We build machine axes in which a table travels on ground steel rails, usually two rails and four blocks to an axis. We need a flanged linear guide block in size 35, 50,000 a year.

1. It runs on a rail 34 mm wide at the foot and 29 mm high, held down by M8 screws through its top every 80 mm. The running profile within that outline is open; the rail will be ground to your drawing.
2. The table face lies 48 ±0.1 mm above the rail's foot. The flange is 100 mm wide and centred on the rail, with one side as locating edge. It has four M10 threads, 82 mm apart across and 62 mm along the rail, and two more on the centre line, 52 mm apart. All six must also accept M8 screws from below. Nothing may stand above the table face, and unused centre holes must not let dirt in.
3. Overall length is at most 130 mm and mass at most 2 kg. Keep at least 6 mm clear above the machine bed.
4. It carries 10 kN up, down or sideways for 2,000 km of travel. Standing still, it survives 50 kN downward or, separately, a roll moment of 600 N m.
5. It runs at 3 m/s, from -10 to 80 °C, without free play. Pushing an unloaded block takes no more than 30 N.
6. It works in dust and oil mist; machine covers keep off heavy chips. It must be sealed at both ends and underneath. The end sealing must be exchangeable without opening the block.
7. Customers grease it at up to 10 bar, through an M8x1 nipple at either end or a smaller port in either side. Some will feed oil through the table instead.
8. It is delivered without its steel rail. A fitter slides it on by hand, and nothing may fall out.

## Design

**What the loads and the height demand**

- Life: 2,000 km at 10 kN needs a dynamic rating (for 50 km) of 10 × (2,000/50)^(1/3) = 34 kN.
- Peaks: 50 kN down, or 600 N m of roll.
- Height: I set the underside 7.5 mm above the bed, so the block is 48 - 7.5 = 40.5 mm high. The rail's top is then 21.5 mm above the underside, which leaves 19 mm for running gap and roof.

**Decisions, from the balls outward**

1. **Rolling, not sliding.** Plain pads with a friction of 0.05 would drag with 500 N under 10 kN. At 3 m/s that is 1.5 kW of heat. Recirculating balls avoid it and allow any stroke.

2. **Four rows at 45 degrees, in an O arrangement.** The rail screws occupy the rail's top, so the rows run on its flanks, two a side. Lower rows carry downward load, upper rows carry lift, and the two rows of one leg carry side load.
   - The rows lie 13.5 mm from the centre and 10 mm apart in height. In an O arrangement the contact lines of a leg meet 18.5 mm from the centre; in an X arrangement they meet at 8.5 mm.
   - With a static rating of 62 kN, the O carries 62 × 18.5 = 1,147 N m of roll. The X carries 527 N m, which fails the brief.

3. **6 mm balls, 13 to a loaded row.** In a steel body 79 mm long, I estimate 43 kN dynamic and 62 kN static by ISO 14728. Balls of 5 mm would fit 15 to a row. Static rating follows number times diameter squared, so they give 62 × (15 × 25)/(13 × 36) = 50 kN, with no margin.
   - The groove radius is 3.12 mm, 0.52 of the ball's diameter.
   - Over the last 8 mm at each end the raceway falls away by 0.03 mm, so a ball takes its load gradually.

4. **Return through the steel.** Each row returns through a 6.4 mm bore 12.3 mm further out, 0.4 mm wider than the ball. A loop is 2 × 79 + 2π × 6.15 = 196.6 mm long. It takes 32 balls; 33 would need 198 mm.

5. **A body that carries all the load.** The roof over the rail is 17.5 mm thick.
   - At 50 kN the lower rows push each leg outward with 25 kN, 24 mm below the roof's middle. Across the two centre holes, 51 mm of length remains: 25,000 × 24 / (51 × 17.5²/6) = 230 MPa, plus 28 MPa of direct tension. If the table presses only on the middle, the balls' upward push 15.6 mm from the centre adds up to 25,000 × 15.6 / (51 × 17.5²/6) = 150 MPa. The core of 20MnCr5 yields above 500 MPa.
   - The sides slope in by 30 degrees under a 13.5 mm flange edge, which saves mass.
   - Reliefs 14 mm wide take M8 heads from below. In the centre holes a low DIN 6912 head, 5 mm high, ends 0.5 mm above the rail.

6. **Plastic caps turn the balls.** At 3 m/s the balls travel at 1.5 m/s. A 0.88 g ball on a 6.15 mm radius presses outward with 0.00088 × 1.5²/0.00615 = 0.3 N, which glass-filled polyamide bears; its wear by the balls is to be tested. A closed half-turn tunnel can't release from a straight core, so its inner wall is a separate acetal turn piece, one for the two rows of a leg. Steel and plastic passages both flare to 6.8 mm at their joint. The cap's pins have 0.1 mm of play a side, so no edge stands in a ball's way.

7. **A bar that keeps the balls in.** A shipping rail alone can't do this, because the balls are free wherever it leaves a gap to the steel rail. An acetal bar is therefore keyed between the two rows of each leg. It leaves just under 5.6 mm to the raceway's lip, and under 5.7 mm with the key's play; the ball is 6 mm. The rail gets a 20 mm waist, which clears the bar by 0.4 mm.

8. **Seals that snap or slide in.** A TPU wiper at each end has two lips, each pressed 0.3 mm into the rail. It snaps into the cap and comes out when its legs are pinched. A TPU strip under each leg closes the gap to the rail and butts on both wipers.

9. **Grease grooves shut by the steel face.** Grooves 1.5 mm square in the cap lead from every port to both legs, then through each turn piece to both rows.
   - At 10 bar they press on about 120 mm², so 120 N. Two M4 screws at 0.5 N m clamp with about 2 × 0.5/(0.2 × 0.004) = 1,250 N.
   - The top port is moulded shut with a 0.6 mm skin, which is pierced when the table feeds oil. Its seat takes a 9 x 3 O-ring, squeezed by 20%.

10. **Delivery.** A polypropylene rail 92 mm long fills the channel, and the steel rail pushes it out. TPU plugs close the centre holes.

**How 50,000 a year are made**

- Body: forged, milled and broached, then case-hardened, blackened and ground. This asks for one channel section all along, 0.2 mm of stock in the raceways, and two sunk strips, which save grinding a third of the top.
- Caps, turn pieces, retainers, wipers, strips, plugs and shipping rails: injection moulded. This asks for draft, coring and gates sunk in pockets or on hidden faces. The cap needs four slides and an unscrewing core.
- Bought: 128 balls of grade G10, four ISO 4762 M4x20 screws with thread lock, two M8x1 taper plugs and four M4x10 set screws.

**Order of assembly**

1. Gauge the raceways and choose balls in 2 micron steps to remove play.
2. Slide retainers and bottom seals into the body.
3. Lay greased balls and turn pieces in the first cap; screw it on.
4. Feed the rows and bores from the open end.
5. Fit the second cap, filled in the same way.
6. Snap in the wipers, plug all ports but one, grease through that one and plug it, fit the hole plugs, and slide in the shipping rail.

**Check against the brief**

1. Rail 34 x 29: met. The steel clears the rail's head by 0.4 mm a side and 1.5 mm on top.
2. Table face: met. Height is 7.5 + 40.5 = 48 mm, with raceways placed within 0.01 mm of the top and the locating side. That leaves 0.09 mm for the rail's grooves, which its drawing must hold. The flange is 100 mm wide, its threads 82 x 62 mm and 52 mm apart. All six holes take M8 from below, the centre pair only with low heads put in before the rail. Caps lie 0.4 mm and hole plugs 0.3 mm under the face. The plugs' rings, 0.4 mm wider than their seats, shut out dirt.
3. Length: met, 113.8 of 130 mm over the wiper lips. Mass: met, about 1.8 of 2 kg, with 1.6 kg in the body. Bed gap: met, 7.5 mm against 6 mm.
4. Loads:
   - Life: to be tested. The calculation gives 50 × (43/10)³ = 3,975 km. If only the 10 balls on full-depth raceway carry, it falls with the square of their number to about 2,350 km. A load at 45 degrees is the weak spot: one row takes it all, so 10 kN counts as 14.1 kN and the calculated life drops to about 1,400 km. The buyer must be asked whether this occurs; it would need bigger balls or longer rows.
   - 50 kN: to be tested. It is under the 62 kN rating, but above about 35 kN the contact runs slightly over the rail groove's edge. The pressure there must be worked out before release.
   - 600 N m: to be tested. The calculation gives 1,147 N m.
5. Push force: to be tested; I estimate 20 N. Play, speed, cold and heat: to be tested. The retainers grow 0.3 mm at each end at 80 °C and have 0.5 mm.
6. Sealing: to be tested. No lengthwise seal lies above the ball rows, so dirt that passes a wiper reaches them; if that harms them, lips must be added under the roof. End wipers are exchangeable with the block off the rail: met.
7. Grease: ports met, M8x1 at the ends and M4 at the sides. Tightness at 10 bar is to be tested, since the caps have no gasket; a leak would call for one. Oil through the table: port met, once pierced, but whether oil reaches all four rows is to be tested.
8. Delivery: the balls stay in even without a rail: met, with 0.3 mm to spare at the retainers. The bottom seals' grip on the shipping rail and the fitter's push onto the steel one are to be tested.

design.py (build123d, millimetres) builds the pieces and their assembly, and ends with product, the parts list, where each made piece names the folder of its shop programs. Its other words: bodies: what moves as one, the first standing still; joins: how the copies of a body hold; joints: a tree, each at 0 in the pose drawn; holds_by: the pair that keeps a setting, or hand, or load; followers: pushed along until they touch; order: each copy with the way it comes from, and how far; show: about six seconds of the product at work; comes_out: pulls right out; pushed: stays until it is moved on; part_of: the larger machine; yearly: how many are made in a year; spec: the ratings, loads, sizes and flows of such a product; tolerances: datums, sizes and fits that matter, by piece.

FILE: design.py
"""Flanged carriage for a size 35 profile rail: four loops of balls in an O arrangement, on its shipping rail."""
from math import cos, pi, radians, sin, sqrt, tan

from build123d import *


# x runs across, y along the rail; heights (_Z) count from the underside of the block.
FIT, LEAD_IN = 0.1, 0.3
DRAFT, SHUT_OFF = 0.6, 4  # degrees on moulded walls, and where the mould's halves meet
GATE_POCKET, GATE_ROOM = 2.5, 0.7  # width and depth of a pocket that sinks the stub of a gate

# The rail that it runs on (rail 35: 29 high, 34 wide at the foot)
BED_GAP = 7.5
RAIL_TOP, RAIL_FOOT, RAIL_HEAD, RAIL_EDGE = 29 - BED_GAP, 34, 26, 0.8
RAIL_WAIST, WAIST_H, WAIST_RUN = 20, 7.5, (0.7, 2)  # relieved between its grooves, for the retainers and scoops
RAIL_FLARE = 1.5  # below this height the flanks run out to the foot at 45 degrees

# Ball loops: 13 loaded balls a row give 43 kN dynamic for 50 km and 62 kN static (ISO 14728)
BALL, CONTACT = 6, 45  # grade G10, chosen in steps of 2 microns over this size to preload the gauged raceways
PASSAGE, PASSAGE_MOUTH, FUNNEL = 6.4, 6.8, 1.2  # steel and plastic both flare where a passage crosses their joint
GROOVE_R, GRIND_STOCK = 0.52 * BALL, 0.2
RUN_IN, RUN_IN_L = 0.03, 8  # each raceway falls away at its ends, so that a ball takes its load gradually
ROW_X, RETURN_X, ROW_Z, ROW_PITCH = 13.5, 25.8, 10.5, 10
STRAIGHT_BALLS, TURN_BALLS = 13, 3
ROWS = (ROW_Z - ROW_PITCH / 2, ROW_Z + ROW_PITCH / 2)
TURN_X, TURN_R = (ROW_X + RETURN_X) / 2, (RETURN_X - ROW_X) / 2
SHIFT_X, SHIFT_Z = [(GROOVE_R - BALL / 2) * f(radians(CONTACT)) for f in (cos, sin)]  # a groove's centre from its ball's
RACES = [(ROW_X - SHIFT_X, ROWS[0] - SHIFT_Z), (ROW_X - SHIFT_X, ROWS[1] + SHIFT_Z)]

# Body (flange block 35: top 48 over the rail's foot, datum side 33 from the rail's)
WIDTH, LENGTH, HEIGHT = 100, 79, 48 - BED_GAP
FLANGE, SLOPE, SIDE_CHAMFER, END_CHAMFER = 13.5, 30, 1.5, 1.2
LEGS = WIDTH - 2 * (HEIGHT - FLANGE) * tan(radians(SLOPE))
STRIP_X, STRIP_W, STRIP_DEPTH = 20, 16, 0.8
BOLT, BOLT_X, BOLT_Y, CENTRE_Y, BOLT_MOUTH = 10, 41, 31, 26, 10.8  # flange block 35 top (DIN 645-1): 82 x 62, the centre pair 52 apart
RELIEF_D, RELIEF_Z, RELIEF_R = 14, 25, 0.5  # takes an ISO 4762 M8 head from below
CENTRE_RELIEF_Z = 27  # takes a DIN 6912 M8 head above the rail
PLUG_SEAT, PLUG_MOUTH, PLUG_DEPTH = 10.5, 11.3, 3.5
CEILING, CEILING_R, WALL_X, LIP_Z = 23, 1, 13.4, 1.5  # rail channel
RETAINER_GROOVE, SEAL_GROOVE = (1.4, 1.1), (2.8, 1.5)  # dovetails: neck and depth
DOVETAIL, DOVETAIL_R, KEY_AIR = 30, 0.25, 0.3
SCREW, SCREW_X, SCREW_Z = 4, 26.5, 25
SCREW_L, SCREW_DEPTH, SCREW_PILOT, PILOT_DEPTH = 20, 9, 3.3, 11
PIN, PIN_X, PIN_L, PIN_DEPTH = 3, 29.5, 3, 5  # locate the caps

# End cap; _AT counts from the body's end face
CAP_T, CAP_TOP, CAP_W, CAP_LOW_W, CAP_STEP_Z = 17, 39.6, 67, 64, (19.5, 23.5)
CAP_CORNER, CAP_EDGE, CAP_WALL, RAIL_GAP = 1.5, 0.6, 2.5, 0.4
PAD_TOP, PAD_W, PAD_R = 40.1, 21, 9
SEAT_D, SEAT_DEPTH, DIMPLE_D, DIMPLE_DEPTH, DIMPLES_AT = 15, 2, 1.5, 0.5, (5.5, 8.5)  # top port, moulded shut; a table squeezes an O-ring 9 x 3 in it by 20%
PORT, PORT_PITCH, PORT_Z, PORT_MOUTH, PORT_SUNK = 8, 1, 32, 9, 0.4  # M8x1, takes a DIN 71412 grease nipple
PORT_L, PORT_DEPTH, PORT_BOSS = 8, 9, 12  # a taper plug tightens in this blind thread
SIDE_PORT, SIDE_PORT_AT, SIDE_PORT_PROUD = 4, 9, 0.4
SIDE_PORT_PITCH, SIDE_PORT_PILOT, SIDE_PORT_L, SIDE_BOSS = 0.7, 3.5, 10, 7
DUCT, CROSS_RIB, UPRIGHT_RIB = 1.5, 4.5, 5  # square grease grooves on ribs, shut by the body's end face
RISER, RISER_DEPTH, WELL_Z, WELL_DEPTH, TOP_DUCT_Z = 2.5, 12.5, 24.5, 10, 37  # with the grooves they hold 0.4 cm3
SCREW_HOLE, HEAD_HOLE, HEAD_DEPTH = 4.9, 7.8, 4.3
RECESS_W, RECESS_TOP, RECESS_R, RECESS_AT = 36, 25, 2.5, 12.5
CORED_W, CORED_Z, SCREW_BOSS, RECESS_SHELL, CORE_R = 61, (24.5, 36.8), 9, 27, 0.8  # dry pockets between the ribs
CORE_HOLE, CORE_HOLES, CORE_DEPTH = 2.4, ((15.9, 21.5), (29, 20.5)), 8.5
POCKET_X, POCKET_AT, POCKET_TOP, TURN_SHELL = (17.7, 29.5), 7, 19.5, 11  # cored from below
SCOOP_X, SCOOP = 14.2, ((3, 3.6), (8, 6.1))  # a scoop's blunt edge: its ends from midway between the rows, and from the body

# Inner turn piece
GUIDE_R, GUIDE_L, GUIDE_TAPER, BRANCH_DEPTH = 4.2, 16.6, 2, 1

TONGUE_L, TONGUE_TIP, RAMP_L = 9.5, 2, 3.7
RETAINER_X, WING_TIP, TENON_X, TENON, TENON_L = RAIL_WAIST / 2 + RAIL_GAP, 0.4, 12.3, 1.6, 2.5
WING = ROW_PITCH / 2 - sqrt((PASSAGE / 2) ** 2 - (ROW_X - RETAINER_X - WING_TIP) ** 2)
END_PLAY = 0.5  # at each end of a key or tongue, which grows 0.3 at 80 C

# Wiper; the lips' sizes count from the rail's surface
WIPER_T, LIP_H, LIP_ROOT, LIP_TIP = 3.6, 1.3, (1, 2.2), 0.4
INNER_LIP_AT, INNER_ROOT, LIP_PRESS = (0.4, 1.9), 1.7, 0.3  # both lips are drawn into the rail
BARB, BARB_L, BARB_LAND, BARB_Z = 0.6, 1.9, 0.5, (2, 12)
PEG, PEG_L, PEG_AT = 2, 2, (16.6, 22)

# Bottom seal; the rail's flank lifts its lip by 0.5, and its ends are drawn into the wipers
SEAL_T, SEAL_X, SEAL_LIP, SEAL_TIP, SEAL_BUTT = 1, (14, 22.5), 3, 0.5, 0.2
SEAL_RIB, SEAL_PRESS = 0.9, 0.2  # two springy ribs are drawn into the dovetail's flanks

# Hole plug and shipping rail
PLUG_EDGE, DUMMY_L, DUMMY_FLARE = 0.5, 92, 3.5
PLUG_H, PLUG_WALL, PLUG_FOOT, PLUG_RINGS, RING_H, SQUEEZE = 3.2, 1.2, 9.2, (1, 1.9), 0.7, 0.4
DUMMY_WALL, DUMMY_LEAD, RIB_T, RIB_Z, RIB_PITCH = 1.5, (2.5, 0.6), 1, 5, 40

SIDES = (1, -1)
ON_EDGE, ON_FACE = (Align.CENTER, Align.MIN), (Align.CENTER, Align.CENTER, Align.MIN)
HALVES = [Rot(Z=0), Rot(Z=180)]  # the right leg and the near end, and the same turned half round
ENDS = [half * Plane.XZ.offset(LENGTH / 2).location for half in HALVES]
SIDE_PORTS = [Location((side * CAP_W / 2, PORT_Z, SIDE_PORT_AT), (0, side * 90, 0)) for side in SIDES]


def pair(x, *rest):
    return [(side * x, *rest) for side in SIDES]


def both_sides(half):
    """A closed outline from its right half, given from bottom to top."""
    return [*half, *[(-x, y) for x, y in reversed(half)]]


BODY_OUTLINE = both_sides([(LEGS / 2, 0), (WIDTH / 2, HEIGHT - FLANGE), (WIDTH / 2, HEIGHT - SIDE_CHAMFER), (WIDTH / 2 - SIDE_CHAMFER, HEIGHT)])


def rail_section(gap, bottom=0):
    """The rail down to the height bottom, with a gap all round."""
    x, top, flare = RAIL_HEAD / 2 + gap, RAIL_TOP + gap, RAIL_FLARE + gap * tan(pi / 8)
    deep, high, (run, rise) = ROW_X + SHIFT_X - RAIL_WAIST / 2, (WAIST_H - gap) / 2, WAIST_RUN
    with BuildSketch() as section:
        Polygon(*both_sides([(x + flare - bottom, bottom), (x, flare), (x, top - RAIL_EDGE), (x - RAIL_EDGE, top)]), align=None)
        with Locations(*pair(ROW_X + SHIFT_X + gap, ROW_Z)):
            SlotCenterToCenter(ROW_PITCH - 2 * SHIFT_Z - gap, 2 * GROOVE_R, rotation=90, mode=Mode.SUBTRACT)
            Polygon(*both_sides([(deep - run, -high - rise), (deep, -high), (deep, high), (deep - run, high + rise)]), align=None, mode=Mode.SUBTRACT)
    return section.sketch


def dovetail(neck, depth, play=None):
    """A round-cornered groove that opens on y = 0, or the key that lies in it with this play a side."""
    half, high = (neck / 2, depth) if play is None else (neck / 2 - play, depth - KEY_AIR)
    with BuildSketch() as section:
        Polygon(*both_sides([(half, 0), (half + high * tan(radians(DOVETAIL)), high)]), align=None)
        if play is None:
            fillet(section.vertices().group_by(Axis.Y)[-1], DOVETAIL_R)
    return section.sketch


def channel_section():
    """The body's rail channel, with seal rebates, dovetails, and the raceways before grinding."""
    with BuildSketch() as section:
        rebate = SEAL_X[1] + FIT
        Polygon(*both_sides([(rebate, 0), (rebate, SEAL_T), (WALL_X + LIP_Z - SEAL_T, SEAL_T), (WALL_X, LIP_Z), (WALL_X, CEILING)]), align=None)
        fillet(section.vertices().group_by(Axis.Y)[-1], CEILING_R)
        with Locations(*[Location((side * WALL_X, ROW_Z), -side * 90) for side in SIDES]):
            add(dovetail(*RETAINER_GROOVE))
        with Locations(*pair(TURN_X, SEAL_T)):
            add(dovetail(*SEAL_GROOVE))
        with Locations(*pair(*RACES[0]), *pair(*RACES[1])):
            Circle(GROOVE_R - GRIND_STOCK)
    return section.sketch


def raceway():
    """One ground groove about the y axis, with a run-in at each end."""
    with BuildPart() as groove:
        with BuildSketch():
            Polygon((0, 0), (GROOVE_R, 0), (GROOVE_R, LENGTH / 2 - RUN_IN_L), (GROOVE_R + RUN_IN, LENGTH / 2), (0, LENGTH / 2), align=None)
            mirror(about=Plane.XZ)
        revolve(axis=Axis.Y)
    return groove.part


def make_body():
    with BuildPart() as body:
        with BuildSketch(Plane.XZ):
            Polygon(*BODY_OUTLINE, align=None)
        extrude(amount=LENGTH / 2, both=True)
        chamfer([edge for edge in body.edges().filter_by(Plane.XZ) if edge.center().Z > 0], END_CHAMFER)
        with BuildSketch(Plane.XZ):
            add(channel_section())
            with Locations(*pair(STRIP_X, HEIGHT)):
                Trapezoid(STRIP_W, STRIP_DEPTH, 45, align=ON_EDGE, rotation=180)
        extrude(amount=LENGTH / 2, both=True, mode=Mode.SUBTRACT)
        with Locations(*[half * Pos(x, 0, z) for half in HALVES for x, z in RACES]):
            add(raceway(), rotation=(0, 180, 0), mode=Mode.SUBTRACT)
        with Locations((0, 0, HEIGHT)):
            with GridLocations(2 * BOLT_X, 2 * BOLT_Y, 2, 2):
                CounterSinkHole(BOLT / 2, BOLT_MOUTH / 2, counter_sink_angle=90)
            with GridLocations(0, 2 * CENTRE_Y, 1, 2):
                Hole(BOLT / 2)
                CounterSinkHole(PLUG_SEAT / 2, PLUG_MOUTH / 2, PLUG_DEPTH, 90)
        with BuildPart(mode=Mode.SUBTRACT) as reliefs:
            with GridLocations(2 * BOLT_X, 2 * BOLT_Y, 2, 2):
                Cylinder(RELIEF_D / 2, 2 * RELIEF_Z)
            with GridLocations(0, 2 * CENTRE_Y, 1, 2):
                Cylinder(RELIEF_D / 2, 2 * CENTRE_RELIEF_Z)
            fillet(reliefs.edges().filter_by_position(Axis.Z, RELIEF_Z, HEIGHT), RELIEF_R)
        with Locations(*ENDS):
            with Locations(*pair(SCREW_X, SCREW_Z)):
                CounterBoreHole(SCREW_PILOT / 2, SCREW / 2, SCREW_DEPTH, PILOT_DEPTH)
            with Locations(*pair(PIN_X, ROW_Z)):
                Hole(PIN / 2, PIN_DEPTH)
            with Locations(*pair(RETURN_X, ROWS[0]), *pair(RETURN_X, ROWS[1])):
                CounterSinkHole(PASSAGE / 2, PASSAGE_MOUTH / 2, counter_sink_angle=90)
            with Locations(*pair(*RACES[0]), *pair(*RACES[1])):
                CounterSinkHole(BALL / 2, PASSAGE_MOUTH / 2, 1, 90)
    return body.part


def funnels():
    """The flared mouths of both turns of one leg."""
    with BuildPart() as mouths:
        with GridLocations(2 * TURN_R, ROW_PITCH, 2, 2):
            Cone(PASSAGE_MOUTH / 2, BALL / 2, FUNNEL, align=ON_FACE)
    return mouths.part


def turn_room():
    """Both half-turn channels of one leg and the seat of the inner turn piece, about the axis of the turn."""
    slope, r, row, seat = tan(radians(GUIDE_TAPER)), PASSAGE / 2, ROW_PITCH / 2, GUIDE_R + 1.5 * FIT
    with BuildPart() as room:
        with BuildSketch():
            with BuildLine():
                Polyline((0, 0), (0, row + r + TURN_R * slope), (TURN_R, row + r))
                ThreePointArc((TURN_R, row + r), (TURN_R + r, row), (TURN_R, row - r))
                Polyline((TURN_R, row - r), (seat, row - r - (TURN_R - seat) * slope), (seat, 0), (0, 0))
            make_face()
            mirror(about=Plane.XZ)
        revolve(axis=Axis.Y.reverse(), revolution_arc=180)
        add(funnels())
    return room.part


def cap_ducts():
    """Grease grooves across the cap and down to each turn piece, a riser to each port, a well beside each screw, and a slot under the top port."""
    with BuildPart() as ducts:
        with Locations((0, PORT_Z)):
            Box(2 * TURN_X, DUCT, DUCT, align=ON_FACE)
        with Locations(*pair(TURN_X, (PORT_Z + ROWS[1]) / 2)):
            Box(DUCT, PORT_Z - ROWS[1], DUCT, align=ON_FACE)
        for places, depth in (([(0, PORT_Z)], CAP_T - PORT_DEPTH), (pair(TURN_X, PORT_Z), RISER_DEPTH), (pair(TURN_X, WELL_Z), WELL_DEPTH)):
            with BuildSketch(), Locations(*places):
                Circle(RISER / 2)
            extrude(amount=depth, taper=DRAFT)
        with BuildSketch(), Locations((0, PORT_Z)):
            Rectangle(DUCT, TOP_DUCT_Z - PORT_Z, align=ON_EDGE)
        extrude(amount=DIMPLES_AT[0] + DIMPLE_D, taper=DRAFT)
    return ducts.part


def cap_coring():
    """Dry pockets on both sides of the ducts' ribs, round the bosses of ports, screws and recess."""
    with BuildPart() as coring:
        with BuildSketch() as plan:
            with Locations((0, CORED_Z[0])):
                Rectangle(CORED_W, CORED_Z[1] - CORED_Z[0], align=ON_EDGE)
            with Locations((0, PORT_Z)):
                Rectangle(2 * TURN_X, CROSS_RIB, mode=Mode.SUBTRACT)
            with Locations((0, 0), *pair(TURN_X, 0)):
                Rectangle(UPRIGHT_RIB, CAP_TOP, align=ON_EDGE, mode=Mode.SUBTRACT)
            with Locations(*pair(SCREW_X, SCREW_Z)):
                Rectangle(2 * (SCREW_X - TURN_X), SCREW_BOSS, mode=Mode.SUBTRACT)
            fillet(plan.vertices(), CORE_R)
        extrude(amount=CAP_T - CAP_WALL, taper=DRAFT)
        with BuildSketch(Plane.XY.offset(CAP_T - PORT_DEPTH - CAP_WALL)), Locations((0, PORT_Z)):
            Rectangle(PORT_BOSS, PORT_BOSS)
        with BuildSketch(Plane.XY.offset(RECESS_AT - CAP_WALL)):
            Rectangle(2 * TURN_X, RECESS_SHELL, align=ON_EDGE)
        with BuildSketch(Plane.XY.offset(SIDE_PORT_AT)), Locations(*pair(CAP_W / 2, PORT_Z)):
            Rectangle(CAP_W - 2 * TURN_X, SIDE_BOSS)
        extrude(amount=CAP_T, taper=-DRAFT, mode=Mode.SUBTRACT)
        with Locations(*SIDE_PORTS):
            Cylinder(SIDE_BOSS / 2, CAP_W - 2 * TURN_X, mode=Mode.SUBTRACT)
        with BuildSketch(), Locations(*pair(*CORE_HOLES[0]), *pair(*CORE_HOLES[1])):
            Circle(CORE_HOLE / 2)
        extrude(amount=CORE_DEPTH, taper=DRAFT)
    return coring.part


def cap_hollows():
    """What opens towards the body: pockets, ducts, ball turns, rail opening, undercut seal rebates and the retainers' seats."""
    with BuildPart() as hollows:
        add([cap_coring(), cap_ducts()])
        with Locations(*pair(TURN_X, ROW_Z)):
            add(turn_room())
        loft([rail_section(RAIL_GAP + 2 * FIT), Pos(Z=RECESS_AT) * rail_section(RAIL_GAP)])
        with BuildSketch(Plane.YZ), Locations((ROW_Z, 0)):
            for side in SIDES:
                Polygon(*[(side * z, at) for z, at in ((SCOOP[0][0], 0), *SCOOP, (SCOOP[1][0], 0))][::-side], align=None)
        extrude(amount=SCOOP_X, both=True)
        for at, play in ((0, 1.5 * FIT), (RECESS_AT, 0)):
            with BuildSketch(Plane.XY.offset(at)):
                Polygon(*both_sides([(seal_back(z) + play, z) for z in (-FIT, SEAL_T - 1.5 * FIT + play)]), align=None)
        loft()
        for at, high, play in ((0, 2 * WING + 2 * FIT, 2 * FIT), (RAMP_L + END_PLAY, 2 * WING, 1.5 * FIT), (TONGUE_L + END_PLAY, TONGUE_TIP, FIT / 2)):
            with BuildSketch(Plane.XY.offset(at)), Locations((0, ROW_Z)):
                Rectangle(2 * (WALL_X + FIT + play), high + 2 * FIT)
        loft(ruled=True)
        with Locations(*pair(TENON_X, ROW_Z, TONGUE_L)):
            Box(TENON + 2 * FIT, TENON + 2 * FIT, RECESS_AT - TONGUE_L, align=ON_FACE)
    return hollows.part


def cap_pockets():
    """What opens downward: a pocket behind each pair of turns, in which the wiper catches and from which a blade frees it."""
    with BuildPart() as pockets:
        with BuildSketch(Plane.XZ):
            with Locations((POCKET_X[0], POCKET_AT)):
                Rectangle(POCKET_X[1] - POCKET_X[0], CAP_T - CAP_WALL - POCKET_AT, align=Align.MIN)
            with Locations((TURN_X, 0)):
                Circle(TURN_SHELL, mode=Mode.SUBTRACT)
        extrude(amount=-POCKET_TOP, taper=DRAFT)
        mirror(about=Plane.YZ)
    return pockets.part


def cap_seat():
    """The O-ring seat of the top port, with two dimples; it is pierced at the one nearer the body."""
    floor = Plane.XZ.offset(SEAT_DEPTH - PAD_TOP)
    with BuildPart() as seat:
        with BuildSketch(floor):
            with Locations((0, CAP_T / 2)):
                Circle(SEAT_D / 2)
        extrude(amount=-SEAT_DEPTH)
        with BuildSketch(Plane.XZ.offset(-PAD_TOP)), Locations((0, CAP_T / 2)):
            Circle(SEAT_D / 2 + LEAD_IN)
        extrude(amount=2 * LEAD_IN, taper=45)
        with BuildSketch(floor):
            with Locations(*[(0, at) for at in DIMPLES_AT]):
                Circle(DIMPLE_D / 2)
        extrude(amount=DIMPLE_DEPTH, taper=30)
    return seat.part


def side_port():
    """A lead-in, the pilot of the plug's thread, and a hole on to the riser; the mouth lies on z = 0."""
    steps = ((SIDE_PORT + 2 * FIT, SIDE_PORT_PITCH), (SIDE_PORT_PILOT, SIDE_PORT_L + FIT), (DUCT + 2 * FIT, CAP_W / 2 - TURN_X - RISER / 5))
    with BuildPart() as port:
        for d, depth in steps:
            with BuildSketch():
                Circle(d / 2)
            extrude(amount=-depth, taper=DRAFT)
    return port.part


def make_end_cap():
    """Its face against the body lies on z = 0; y is up."""
    with BuildPart() as cap:
        with BuildSketch() as outline:
            Polygon(*both_sides([(CAP_LOW_W / 2, 0), (CAP_LOW_W / 2, CAP_STEP_Z[0]), (CAP_W / 2, CAP_STEP_Z[1]), (CAP_W / 2, CAP_TOP)]), align=None)
            fillet(outline.vertices(), CAP_CORNER)
        extrude(amount=CAP_T, taper=DRAFT)
        fillet(cap.edges().group_by(Axis.Z)[-1], CAP_EDGE)
        with BuildSketch(Plane.XZ.offset(-PAD_TOP)):
            with Locations((0, CAP_T / 2)):
                Circle(PAD_R)
            Polygon(*both_sides([(PAD_W / 2, 0), (PAD_R - FIT, CAP_T / 2)]), align=None)
            Rectangle(CAP_W, CAP_T - 2 * FIT, align=ON_EDGE, mode=Mode.INTERSECT)
        extrude(amount=CAP_WALL)
        with BuildSketch(Plane.XY.offset(CAP_T)):
            RectangleRounded(RECESS_W + FIT, 2 * RECESS_TOP + FIT, RECESS_R)
        extrude(amount=RECESS_AT - CAP_T, taper=DRAFT, mode=Mode.SUBTRACT)
        add([cap_hollows(), cap_pockets(), cap_seat()], mode=Mode.SUBTRACT)
        with BuildSketch(Plane.XY.offset(RECESS_AT)), Locations(*pair(*PEG_AT)):
            Circle(PEG / 2)
        extrude(amount=-PEG_L - END_PLAY, mode=Mode.SUBTRACT)
        with Locations((0, PORT_Z, CAP_T)):
            CounterBoreHole(PORT / 2, PORT_MOUTH / 2, PORT_SUNK, PORT_DEPTH)
        with Locations(*SIDE_PORTS):
            add(side_port(), mode=Mode.SUBTRACT)
        for hole, depth in ((HEAD_HOLE, HEAD_DEPTH), (SCREW_HOLE, CAP_T)):
            with BuildSketch(Plane.XY.offset(CAP_T)):
                with Locations(*pair(SCREW_X, SCREW_Z)):
                    Circle(hole / 2)
            extrude(amount=-depth, taper=DRAFT, mode=Mode.SUBTRACT)
        with Locations(*pair(PIN_X, ROW_Z, -PIN_L)):
            Cylinder(PIN / 2 - FIT, PIN_L, align=ON_FACE)
        chamfer(cap.edges().group_by(Axis.Z)[0], LEAD_IN)
    return cap.part


def make_turn_piece():
    """A half-round bar about y, grooved for both rows; grease runs down its back, through its middle, and equally far to each turn."""
    end = GUIDE_L / 2 - GUIDE_R * tan(radians(GUIDE_TAPER))
    with BuildPart() as piece:
        with BuildSketch():
            Polygon((0, -GUIDE_L / 2), (GUIDE_R, -end), (GUIDE_R, end), (0, GUIDE_L / 2), align=None)
            with Locations(*[(TURN_R, z - ROW_Z) for z in ROWS]):
                Circle(PASSAGE / 2, mode=Mode.SUBTRACT)
        revolve(axis=Axis.Y.reverse(), revolution_arc=180)
        add(funnels(), mode=Mode.SUBTRACT)
        Box(DUCT, GUIDE_L, DUCT, align=ON_FACE, mode=Mode.SUBTRACT)
        Box(DUCT, DUCT, GUIDE_R, align=ON_FACE, mode=Mode.SUBTRACT)
        with Locations(*pair(GUIDE_R, 0)):
            Box(2 * GATE_ROOM, GATE_POCKET, GUIDE_R, align=ON_FACE, mode=Mode.SUBTRACT)
        with Locations((0, 0, GUIDE_R)):
            Box(DUCT, ROW_PITCH, 2 * BRANCH_DEPTH, mode=Mode.SUBTRACT)
    return piece.part


def make_retainer():
    """The bar between the two rows of the right leg; z = 0 lies midway between them. Its wings run on into the turns and lift the balls onto the scoops."""
    ramp, end = LENGTH / 2 + RAMP_L, LENGTH / 2 + TONGUE_L
    with BuildPart() as bar:
        with BuildSketch(Plane.YZ.offset(RETAINER_X)):
            Polygon(*both_sides([(ramp, -WING), (end, -TONGUE_TIP / 2), (end, TONGUE_TIP / 2), (ramp, WING)]), align=None)
        extrude(amount=WALL_X - RETAINER_X)
        for z in ROWS:
            with BuildLine(Plane.XY.offset(z - ROW_Z)):
                Line((ROW_X, -LENGTH / 2), (ROW_X, LENGTH / 2))
                for way in SIDES:
                    CenterArc((TURN_X, way * LENGTH / 2), TURN_R, 180, -way * 90)
            with BuildSketch(Plane.XZ), Locations((ROW_X, z - ROW_Z)):
                Circle(PASSAGE / 2)
            sweep(mode=Mode.SUBTRACT)
        with Locations((TENON_X, 0)):
            Box(TENON, 2 * (end + TENON_L), TENON)
        chamfer(bar.edges().group_by(Axis.Y)[0] + bar.edges().group_by(Axis.Y)[-1], LEAD_IN)
        with BuildSketch(Plane.XZ), Locations((WALL_X, 0)):
            add(dovetail(*RETAINER_GROOVE, play=FIT), rotation=-90)
        extrude(amount=LENGTH / 2 - END_PLAY, both=True)
        with Locations((WALL_X + RETAINER_GROOVE[1], 0)):
            Box(2 * GATE_ROOM, GATE_POCKET, ROW_PITCH, mode=Mode.SUBTRACT)
    return bar.part


def seal_back(z):
    """The bottom seal's outer edge at this height; it leans like a dovetail's flank."""
    return SEAL_X[1] - (SEAL_T - z) * tan(radians(DOVETAIL))


def seal_outline(bottom=0):
    """The section of the right bottom seal, whose lip lies on the rail's flank."""
    lip, back = SEAL_X
    return [(lip, bottom), (seal_back(bottom), bottom), (back, SEAL_T), (lip + SEAL_LIP, SEAL_T), (lip, SEAL_TIP)]


def wiper_feet():
    """The bottom seals' lips, carried on under the wiper to its outer lip."""
    with BuildPart() as feet:
        with BuildSketch():
            Polygon(*seal_outline(-SEAL_T), align=None)
            mirror(about=Plane.YZ)
        extrude(amount=WIPER_T + LIP_H, dir=(0, 0, 1))
    return feet.part


def wiper_opening():
    """Narrow at the inner lip, which holds back the grease, and at the outer one, which wipes the rail."""
    tip = WIPER_T + LIP_H
    steps = ((INNER_LIP_AT[0], -LIP_PRESS), (INNER_LIP_AT[1], LIP_ROOT[0]), (WIPER_T, LIP_ROOT[0]), (tip, -LIP_PRESS))
    with BuildPart() as opening:
        loft([Pos(Z=z) * rail_section(gap, (z - tip - 1) * tan(radians(SHUT_OFF))) for z, gap in steps], ruled=True)
        add(wiper_feet(), mode=Mode.SUBTRACT)
    return opening.part


def make_wiper():
    """Its back lies on z = 0; y is up. Two pegs set it to the rail, and barbs catch behind the cap's front wall until its legs are pinched."""
    with BuildPart() as groove:  # lets the inner lip bend
        extrude(rail_section(LIP_ROOT[1]), INNER_LIP_AT[1])
        loft([Pos(Z=z) * rail_section(gap) for z, gap in zip(INNER_LIP_AT, (LIP_TIP, INNER_ROOT))], mode=Mode.SUBTRACT)
        add(wiper_feet(), mode=Mode.SUBTRACT)
    with BuildPart() as wiper:
        with BuildSketch():
            RectangleRounded(RECESS_W + FIT, 2 * RECESS_TOP, RECESS_R)
        extrude(amount=WIPER_T)
        split(bisect_by=Plane.XZ, keep=Keep.BOTTOM)
        loft([Pos(Z=WIPER_T) * rail_section(LIP_ROOT[1]), Pos(Z=WIPER_T + LIP_H) * rail_section(LIP_TIP)])
        add([groove.part, wiper_opening()], mode=Mode.SUBTRACT)
        with BuildSketch(Plane.XZ.offset(-BARB_Z[0])):
            x = RECESS_W / 2
            Polygon((x, 0), (x + BARB, BARB_L - BARB_LAND), (x + BARB, BARB_L), (x, BARB_L), align=None)
            mirror(about=Plane.YZ)
        extrude(amount=BARB_Z[1] - BARB_Z[0], dir=(0, 1, 0))
        with Locations(*pair(*PEG_AT, -PEG_L)):
            Cylinder((PEG - FIT) / 2, PEG_L, align=ON_FACE)
        chamfer(wiper.edges().group_by(Axis.Z)[0], LEAD_IN)
    return wiper.part


def make_bottom_seal():
    """The strip under the right leg and both caps. Its ribs hold it in the body's dovetail all along, and its outer edge lies in the caps' undercuts."""
    with BuildPart() as seal:
        with BuildSketch(Plane.XZ):
            Polygon(*seal_outline(), align=None)
        extrude(amount=LENGTH / 2 + RECESS_AT + SEAL_BUTT, both=True)
        with BuildSketch(Plane.XZ), Locations((TURN_X, SEAL_T)):
            add(dovetail(*SEAL_GROOVE, play=-SEAL_PRESS))
            add(dovetail(*SEAL_GROOVE, play=SEAL_RIB - SEAL_PRESS), mode=Mode.SUBTRACT)
        extrude(amount=LENGTH / 2 - END_PLAY, both=True)
    return seal.part


def make_hole_plug():
    """A cup, open underneath; two barbed rings grip the seat, and its foot stands on the first turn of the thread."""
    r = PLUG_SEAT / 2 - FIT
    with BuildPart() as plug:
        Cylinder(PLUG_FOOT / 2, PLUG_H, align=ON_FACE)
        with Locations((0, 0, PLUG_RINGS[0])):
            Cylinder(r, PLUG_H - PLUG_RINGS[0], align=ON_FACE)
        fillet(plug.edges().sort_by(Axis.Z)[-1], PLUG_EDGE)
        with Locations(*[(0, 0, z) for z in PLUG_RINGS]):
            Cone(r, (PLUG_SEAT + SQUEEZE) / 2, RING_H, align=ON_FACE)
        with BuildSketch():
            Circle(PLUG_FOOT / 2 - PLUG_WALL)
        extrude(amount=PLUG_H - PLUG_WALL, taper=SHUT_OFF, mode=Mode.SUBTRACT)
    return plug.part


def dummy_hollow():
    """The inside of the shipping rail, open underneath and at both ends, less three cross ribs."""
    x, top = RAIL_WAIST / 2 - DUMMY_WALL, RAIL_TOP - DUMMY_WALL
    with BuildPart() as hollow:
        with BuildSketch(Plane.XZ) as section:
            Polygon(*both_sides([(x + DUMMY_FLARE, 0), (x, DUMMY_FLARE), (x - top * tan(radians(DRAFT)), top)]), align=None)
            fillet(section.vertices().filter_by_position(Axis.Y, DUMMY_FLARE, top), CORE_R)
        extrude(amount=DUMMY_L / 2 + 1, both=True)
        with BuildSketch(Plane.XY.offset(RIB_Z)):
            with GridLocations(0, RIB_PITCH, 1, 3):
                Rectangle(RAIL_HEAD, RIB_T)
        extrude(amount=RAIL_TOP, taper=-DRAFT, mode=Mode.SUBTRACT)
    return hollow.part


def make_shipping_rail():
    """A thin copy of the rail's head and waist, with a lead-in at each end; the bottom seals grip its foot."""
    half, (lead, lead_in) = DUMMY_L / 2, DUMMY_LEAD
    steps = ((-half, lead_in), (lead - half, FIT), (half - lead, FIT), (half, lead_in))
    with BuildPart() as dummy:
        loft([Plane.XZ.offset(y) * rail_section(-play) for y, play in steps], ruled=True)
        with BuildSketch():
            Rectangle(RAIL_FOOT, DUMMY_L)
        extrude(amount=RAIL_TOP, taper=SHUT_OFF, mode=Mode.INTERSECT)
        add(dummy_hollow(), mode=Mode.SUBTRACT)
    return dummy.part


def make_socket_screw(d, length, key, head=None):
    """A set screw, or with head = (diameter, height) an ISO 4762 cap screw; the shank points to -z."""
    with BuildPart() as screw:
        with Locations((0, 0, -length)):
            Cylinder(d / 2, length, align=ON_FACE)
        if head:
            Cylinder(head[0] / 2, head[1], align=ON_FACE)
        chamfer(screw.edges().sort_by(Axis.Z)[-1], LEAD_IN)
        with BuildSketch(screw.faces().sort_by(Axis.Z)[-1]):
            RegularPolygon(key / 2, 6, major_radius=False)
        extrude(amount=-0.7 * key, mode=Mode.SUBTRACT)
    return screw.part


# The places of one loop's balls: loaded row, far turn, return row, near turn
BALL_PITCH = LENGTH / STRAIGHT_BALLS
HALF_LOOP = [*[(-TURN_R, k * BALL_PITCH - LENGTH / 2) for k in range(STRAIGHT_BALLS)],
             *[(-TURN_R * cos(k * pi / TURN_BALLS), LENGTH / 2 + TURN_R * sin(k * pi / TURN_BALLS)) for k in range(TURN_BALLS)]]
LOOP = [(TURN_X + way * x, way * y) for way in SIDES for x, y in HALF_LOOP]
FAR, BACK, NEAR = STRAIGHT_BALLS, len(HALF_LOOP), len(HALF_LOOP) + STRAIGHT_BALLS  # where these stretches begin

if __name__ == "__main__":
    body, cap, turn_piece, retainer = make_body(), make_end_cap(), make_turn_piece(), make_retainer()
    wiper, seal, plug, dummy, ball = make_wiper(), make_bottom_seal(), make_hole_plug(), make_shipping_rail(), Sphere(BALL / 2)
    screw = make_socket_screw(SCREW, SCREW_L, 3, head=(7, 4))
    front_plug, side_plug = make_socket_screw(PORT, PORT_L, 4), make_socket_screw(SIDE_PORT, SIDE_PORT_L, 2)
    assembly = Compound(children=[
        Location() * body,  # Body-1
        *[end * cap for end in ENDS],  # End cap
        *[end * Pos(at) * turn_piece for end in ENDS for at in pair(TURN_X, ROW_Z)],  # Turn piece
        *[half * Pos(Z=ROW_Z) * retainer for half in HALVES],  # Retainer
        *[end * Pos(Z=RECESS_AT) * wiper for end in ENDS],  # Wiper
        *[half * seal for half in HALVES],  # Bottom seal
        *[half * Pos(0, -CENTRE_Y, HEIGHT - PLUG_DEPTH) * plug for half in HALVES],  # Hole plug
        *[end * Pos(at) * screw for end in ENDS for at in pair(SCREW_X, SCREW_Z, CAP_T - HEAD_DEPTH)],  # Cap screw, thread lock
        *[end * Pos(0, PORT_Z, CAP_T - PORT_SUNK) * front_plug for end in ENDS],  # Front port plug
        *[end * port * Pos(Z=SIDE_PORT_PROUD) * side_plug for end in ENDS for port in SIDE_PORTS],  # Side port plug
        *[Pos(side * x, y, z) * ball for x, y in LOOP for side in SIDES for z in ROWS],  # Ball
        Location() * dummy,  # Shipping rail-1
    ])


def copies(name, count, first=1):
    return [f"{name}-{first + k}" for k in range(count)]


def balls(places, sides=SIDES):
    """The balls at these places of the loop, in both rows of these legs."""
    return [name for k in places for side in sides for name in copies("Ball", 2, 4 * (k % len(LOOP)) + 2 - side)]


def stretches(leg, side):
    """The four stretches of a leg's loops, each pushing the next. After one pitch each ball stands where the next one stood, and the motion repeats."""
    row = {"type": "slide", "range": [0, BALL_PITCH]}
    turn = {"type": "hinge", "range": [0, 180 / TURN_BALLS], "axis": [0, 0, -side]}
    return [(f"{leg} near turn", side, range(NEAR, len(LOOP)), {**turn, "at": [side * TURN_X, -LENGTH / 2, ROW_Z]}),
            (f"{leg} loaded rows", side, range(FAR), {**row, "at": [side * ROW_X, 0, ROW_Z], "axis": [0, 1, 0]}),
            (f"{leg} far turn", side, range(FAR, BACK), {**turn, "at": [side * TURN_X, LENGTH / 2, ROW_Z]}),
            (f"{leg} return rows", side, range(BACK, NEAR), {**row, "at": [side * RETURN_X, 0, ROW_Z], "axis": [0, -1, 0]})]


def fit_cap(n, first):
    """A cap lies on its back, takes the greased balls of its turns and the turn pieces over them, and is screwed on."""
    inward = OUTWARD[1 - n]
    return [{"group": f"end {n + 1}", "steps": [
                {"put": [f"End cap-{n + 1}"]},
                *[{"put": balls([first + k]), "from": inward, "travel": 15} for k in range(1, TURN_BALLS)],
                {"put": copies("Turn piece", 2, 2 * n + 1), "from": inward, "travel": 10}]},
            {"put": [f"@end {n + 1}"], "from": OUTWARD[n], "travel": 25},
            {"put": copies("Cap screw, thread lock", 2, 2 * n + 1), "from": OUTWARD[n], "travel": 25}]


def feed(k, side):
    """A filling tube leads the next ball of each row and bore of a leg in aslant, past the retainer's ramps."""
    return {"put": balls([k, NEAR - k], [side]), "path": [[0, LENGTH - k * BALL_PITCH + BALL / 4, 0], [side * BALL, 2 * BALL, 0]]}


RIGHT, LEFT = stretches("right", 1), stretches("left", -1)
OUTWARD = [[0, -1, 0], [0, 1, 0]]
PULL_OUT = (DUMMY_L + LENGTH) / 2 + RECESS_AT + WIPER_T + LIP_H  # the shipping rail has left the wiper

product = {
    "name": "Flanged linear guide block, size 35",
    "yearly": 50000,
    "part_of": "linear axis of a machine",
    "pieces": {
        # The body is blackened all over, and only its lands, slopes, datum side and raceways are then ground bright
        "Body": {"folder": "body", "material": "case-hardening steel 20MnCr5", "finish": "steel", "inside": "blackened steel"},
        "End cap": {"folder": "end_cap", "material": "PA6-GF30", "finish": "#9c1c28 plastic"},
        "Turn piece": {"folder": "turn_piece", "material": "acetal (POM)", "finish": "black plastic"},
        "Retainer": {"folder": "retainer", "material": "acetal (POM)", "finish": "black plastic"},
        "Wiper": {"folder": "wiper", "material": "TPU", "finish": "black rubber"},
        "Bottom seal": {"folder": "bottom_seal", "material": "TPU", "finish": "black rubber"},
        "Hole plug": {"folder": "hole_plug", "material": "TPU", "finish": "#74787c plastic"},
        "Shipping rail": {"folder": "shipping_rail", "material": "PP", "finish": "#dcdcd8 plastic"},
        "Ball": {"bought": f"BALL {BALL}"},
        "Cap screw, thread lock": {"bought": f"ISO4762 M{SCREW}x{SCREW_L}", "finish": "zinc steel"},  # 0.5 N m, which the cap bears for good
        "Front port plug": {"bought": "taper socket plug DIN 906 M8x1, precoated with sealant", "material": "steel", "finish": "zinc steel", "grams": 2.3,
                            "threads": [{"male": True, "d": PORT, "pitch": PORT_PITCH, "from": [0, 0, 0], "to": [0, 0, -PORT_L]}]},
        "Side port plug": {"bought": "thread-forming socket set screw M4 x 10", "material": "steel", "finish": "zinc steel", "grams": 0.8,
                           "threads": [{"male": True, "d": SIDE_PORT, "pitch": -SIDE_PORT_PITCH, "from": [0, 0, 0], "to": [0, 0, -SIDE_PORT_L]}]},
    },
    "bodies": {"block": ["Body-1"], "shipping rail": ["Shipping rail-1"], **{name: balls(places, [side]) for name, side, places, _ in RIGHT + LEFT}},
    "joins": [*[[f"Wiper-{n}", f"End cap-{n}", "snap"] for n in (1, 2)], *[[name, "Body-1", "press"] for name in copies("Bottom seal", 2) + copies("Hole plug", 2)]],
    "joints": [{"name": "rail", "type": "slide", "on": "block", "moves": "shipping rail", "at": [0, 0, ROW_Z], "axis": [0, 1, 0],
                "range": [-PULL_OUT, PULL_OUT], "comes_out": True, "holds_by": ["Bottom seal-1", "Shipping rail-1"]},
               *[{"name": name, "on": "block", "moves": name, **run} for name, _, _, run in RIGHT + LEFT]],
    "followers": [{"joint": name, "between": balls([places[0], places[0] - 1], [side])[::2], "pushed": True} for name, side, places, _ in RIGHT[1:] + LEFT[1:]],
    "order": [{"put": ["Body-1"]},
              {"put": copies("Retainer", 2) + copies("Bottom seal", 2), "from": [0, 1, 0], "travel": 100},
              *fit_cap(0, NEAR),
              *[feed(k, side) for side in SIDES for k in range(FAR + 1)],
              *fit_cap(1, FAR),
              *[{"put": [f"Wiper-{n + 1}", f"Front port plug-{n + 1}"], "from": way, "travel": 20} for n, way in enumerate(OUTWARD)],
              {"put": ["Side port plug-1", "Side port plug-4"], "from": [1, 0, 0], "travel": 15},
              {"put": ["Side port plug-2", "Side port plug-3"], "from": [-1, 0, 0], "travel": 15},
              {"put": copies("Hole plug", 2), "from": [0, 0, 1], "travel": 10},
              {"put": ["Shipping rail-1"], "from": [0, 1, 0], "travel": 110}],
    "show": [{"move": {"rail": 2 * BALL_PITCH, "right near turn": 180 / TURN_BALLS, "left near turn": 180 / TURN_BALLS}, "seconds": 1.5},
             {"move": {"rail": 50}, "seconds": 1}, {"move": {"rail": -70}, "seconds": 2}, {"move": {"rail": 0}, "seconds": 1.5}],
    "tolerances": {"Body": {"general": "ISO 2768-mK", "datums": [[0, 0, HEIGHT], [-WIDTH / 2, 0, HEIGHT - FLANGE / 2], [0, -LENGTH / 2, PORT_Z]],
                            "features": [*[{"at": [side * (x + GROOVE_R), 0, z], "size": "H6", "position": 0.01, "ra": 0.4} for x, z in RACES for side in SIDES],
                                         *[{"at": [x, 0, z], "size": "H8", "position": 0.1} for z in ROWS for x, in pair(RETURN_X)],
                                         *[{"at": [x, end * (LENGTH - PIN_L) / 2, ROW_Z], "position": 0.05} for end in SIDES for x, in pair(PIN_X)],
                                         {"at": [0, 0, HEIGHT], "place": 0.01, "ra": 0.8}, {"at": [-WIDTH / 2, 0, HEIGHT - FLANGE / 2], "place": 0.01, "ra": 0.8},
                                         *[{"at": [0, end * LENGTH / 2, PORT_Z], "place": 0.05, "ra": 1.6} for end in SIDES]]}},
    "spec": {"size": [WIDTH, LENGTH + 2 * CAP_T, HEIGHT], "grams": 1670, "celsius": [-10, 80],
             "mates": [["Body-1", "flange block 35"], ["Body-1", "flange block 35 top"], ["End cap-1", "M8x1"]],
             "loads": [{"on": "Body-1", "newtons": 62000, "way": [0, 0, -1], "at": [0, 0, HEIGHT]}],  # static rating, borne by the steel rail
             "flows": [{"of": "grease", "bar": 10, "in": [0, -LENGTH / 2 - DIMPLES_AT[0], PORT_Z],
                        "out": [side * TURN_X, -LENGTH / 2 - GUIDE_R + BRANCH_DEPTH / 2, z], "bore": 1} for side, z in zip(SIDES, ROWS)]},
}
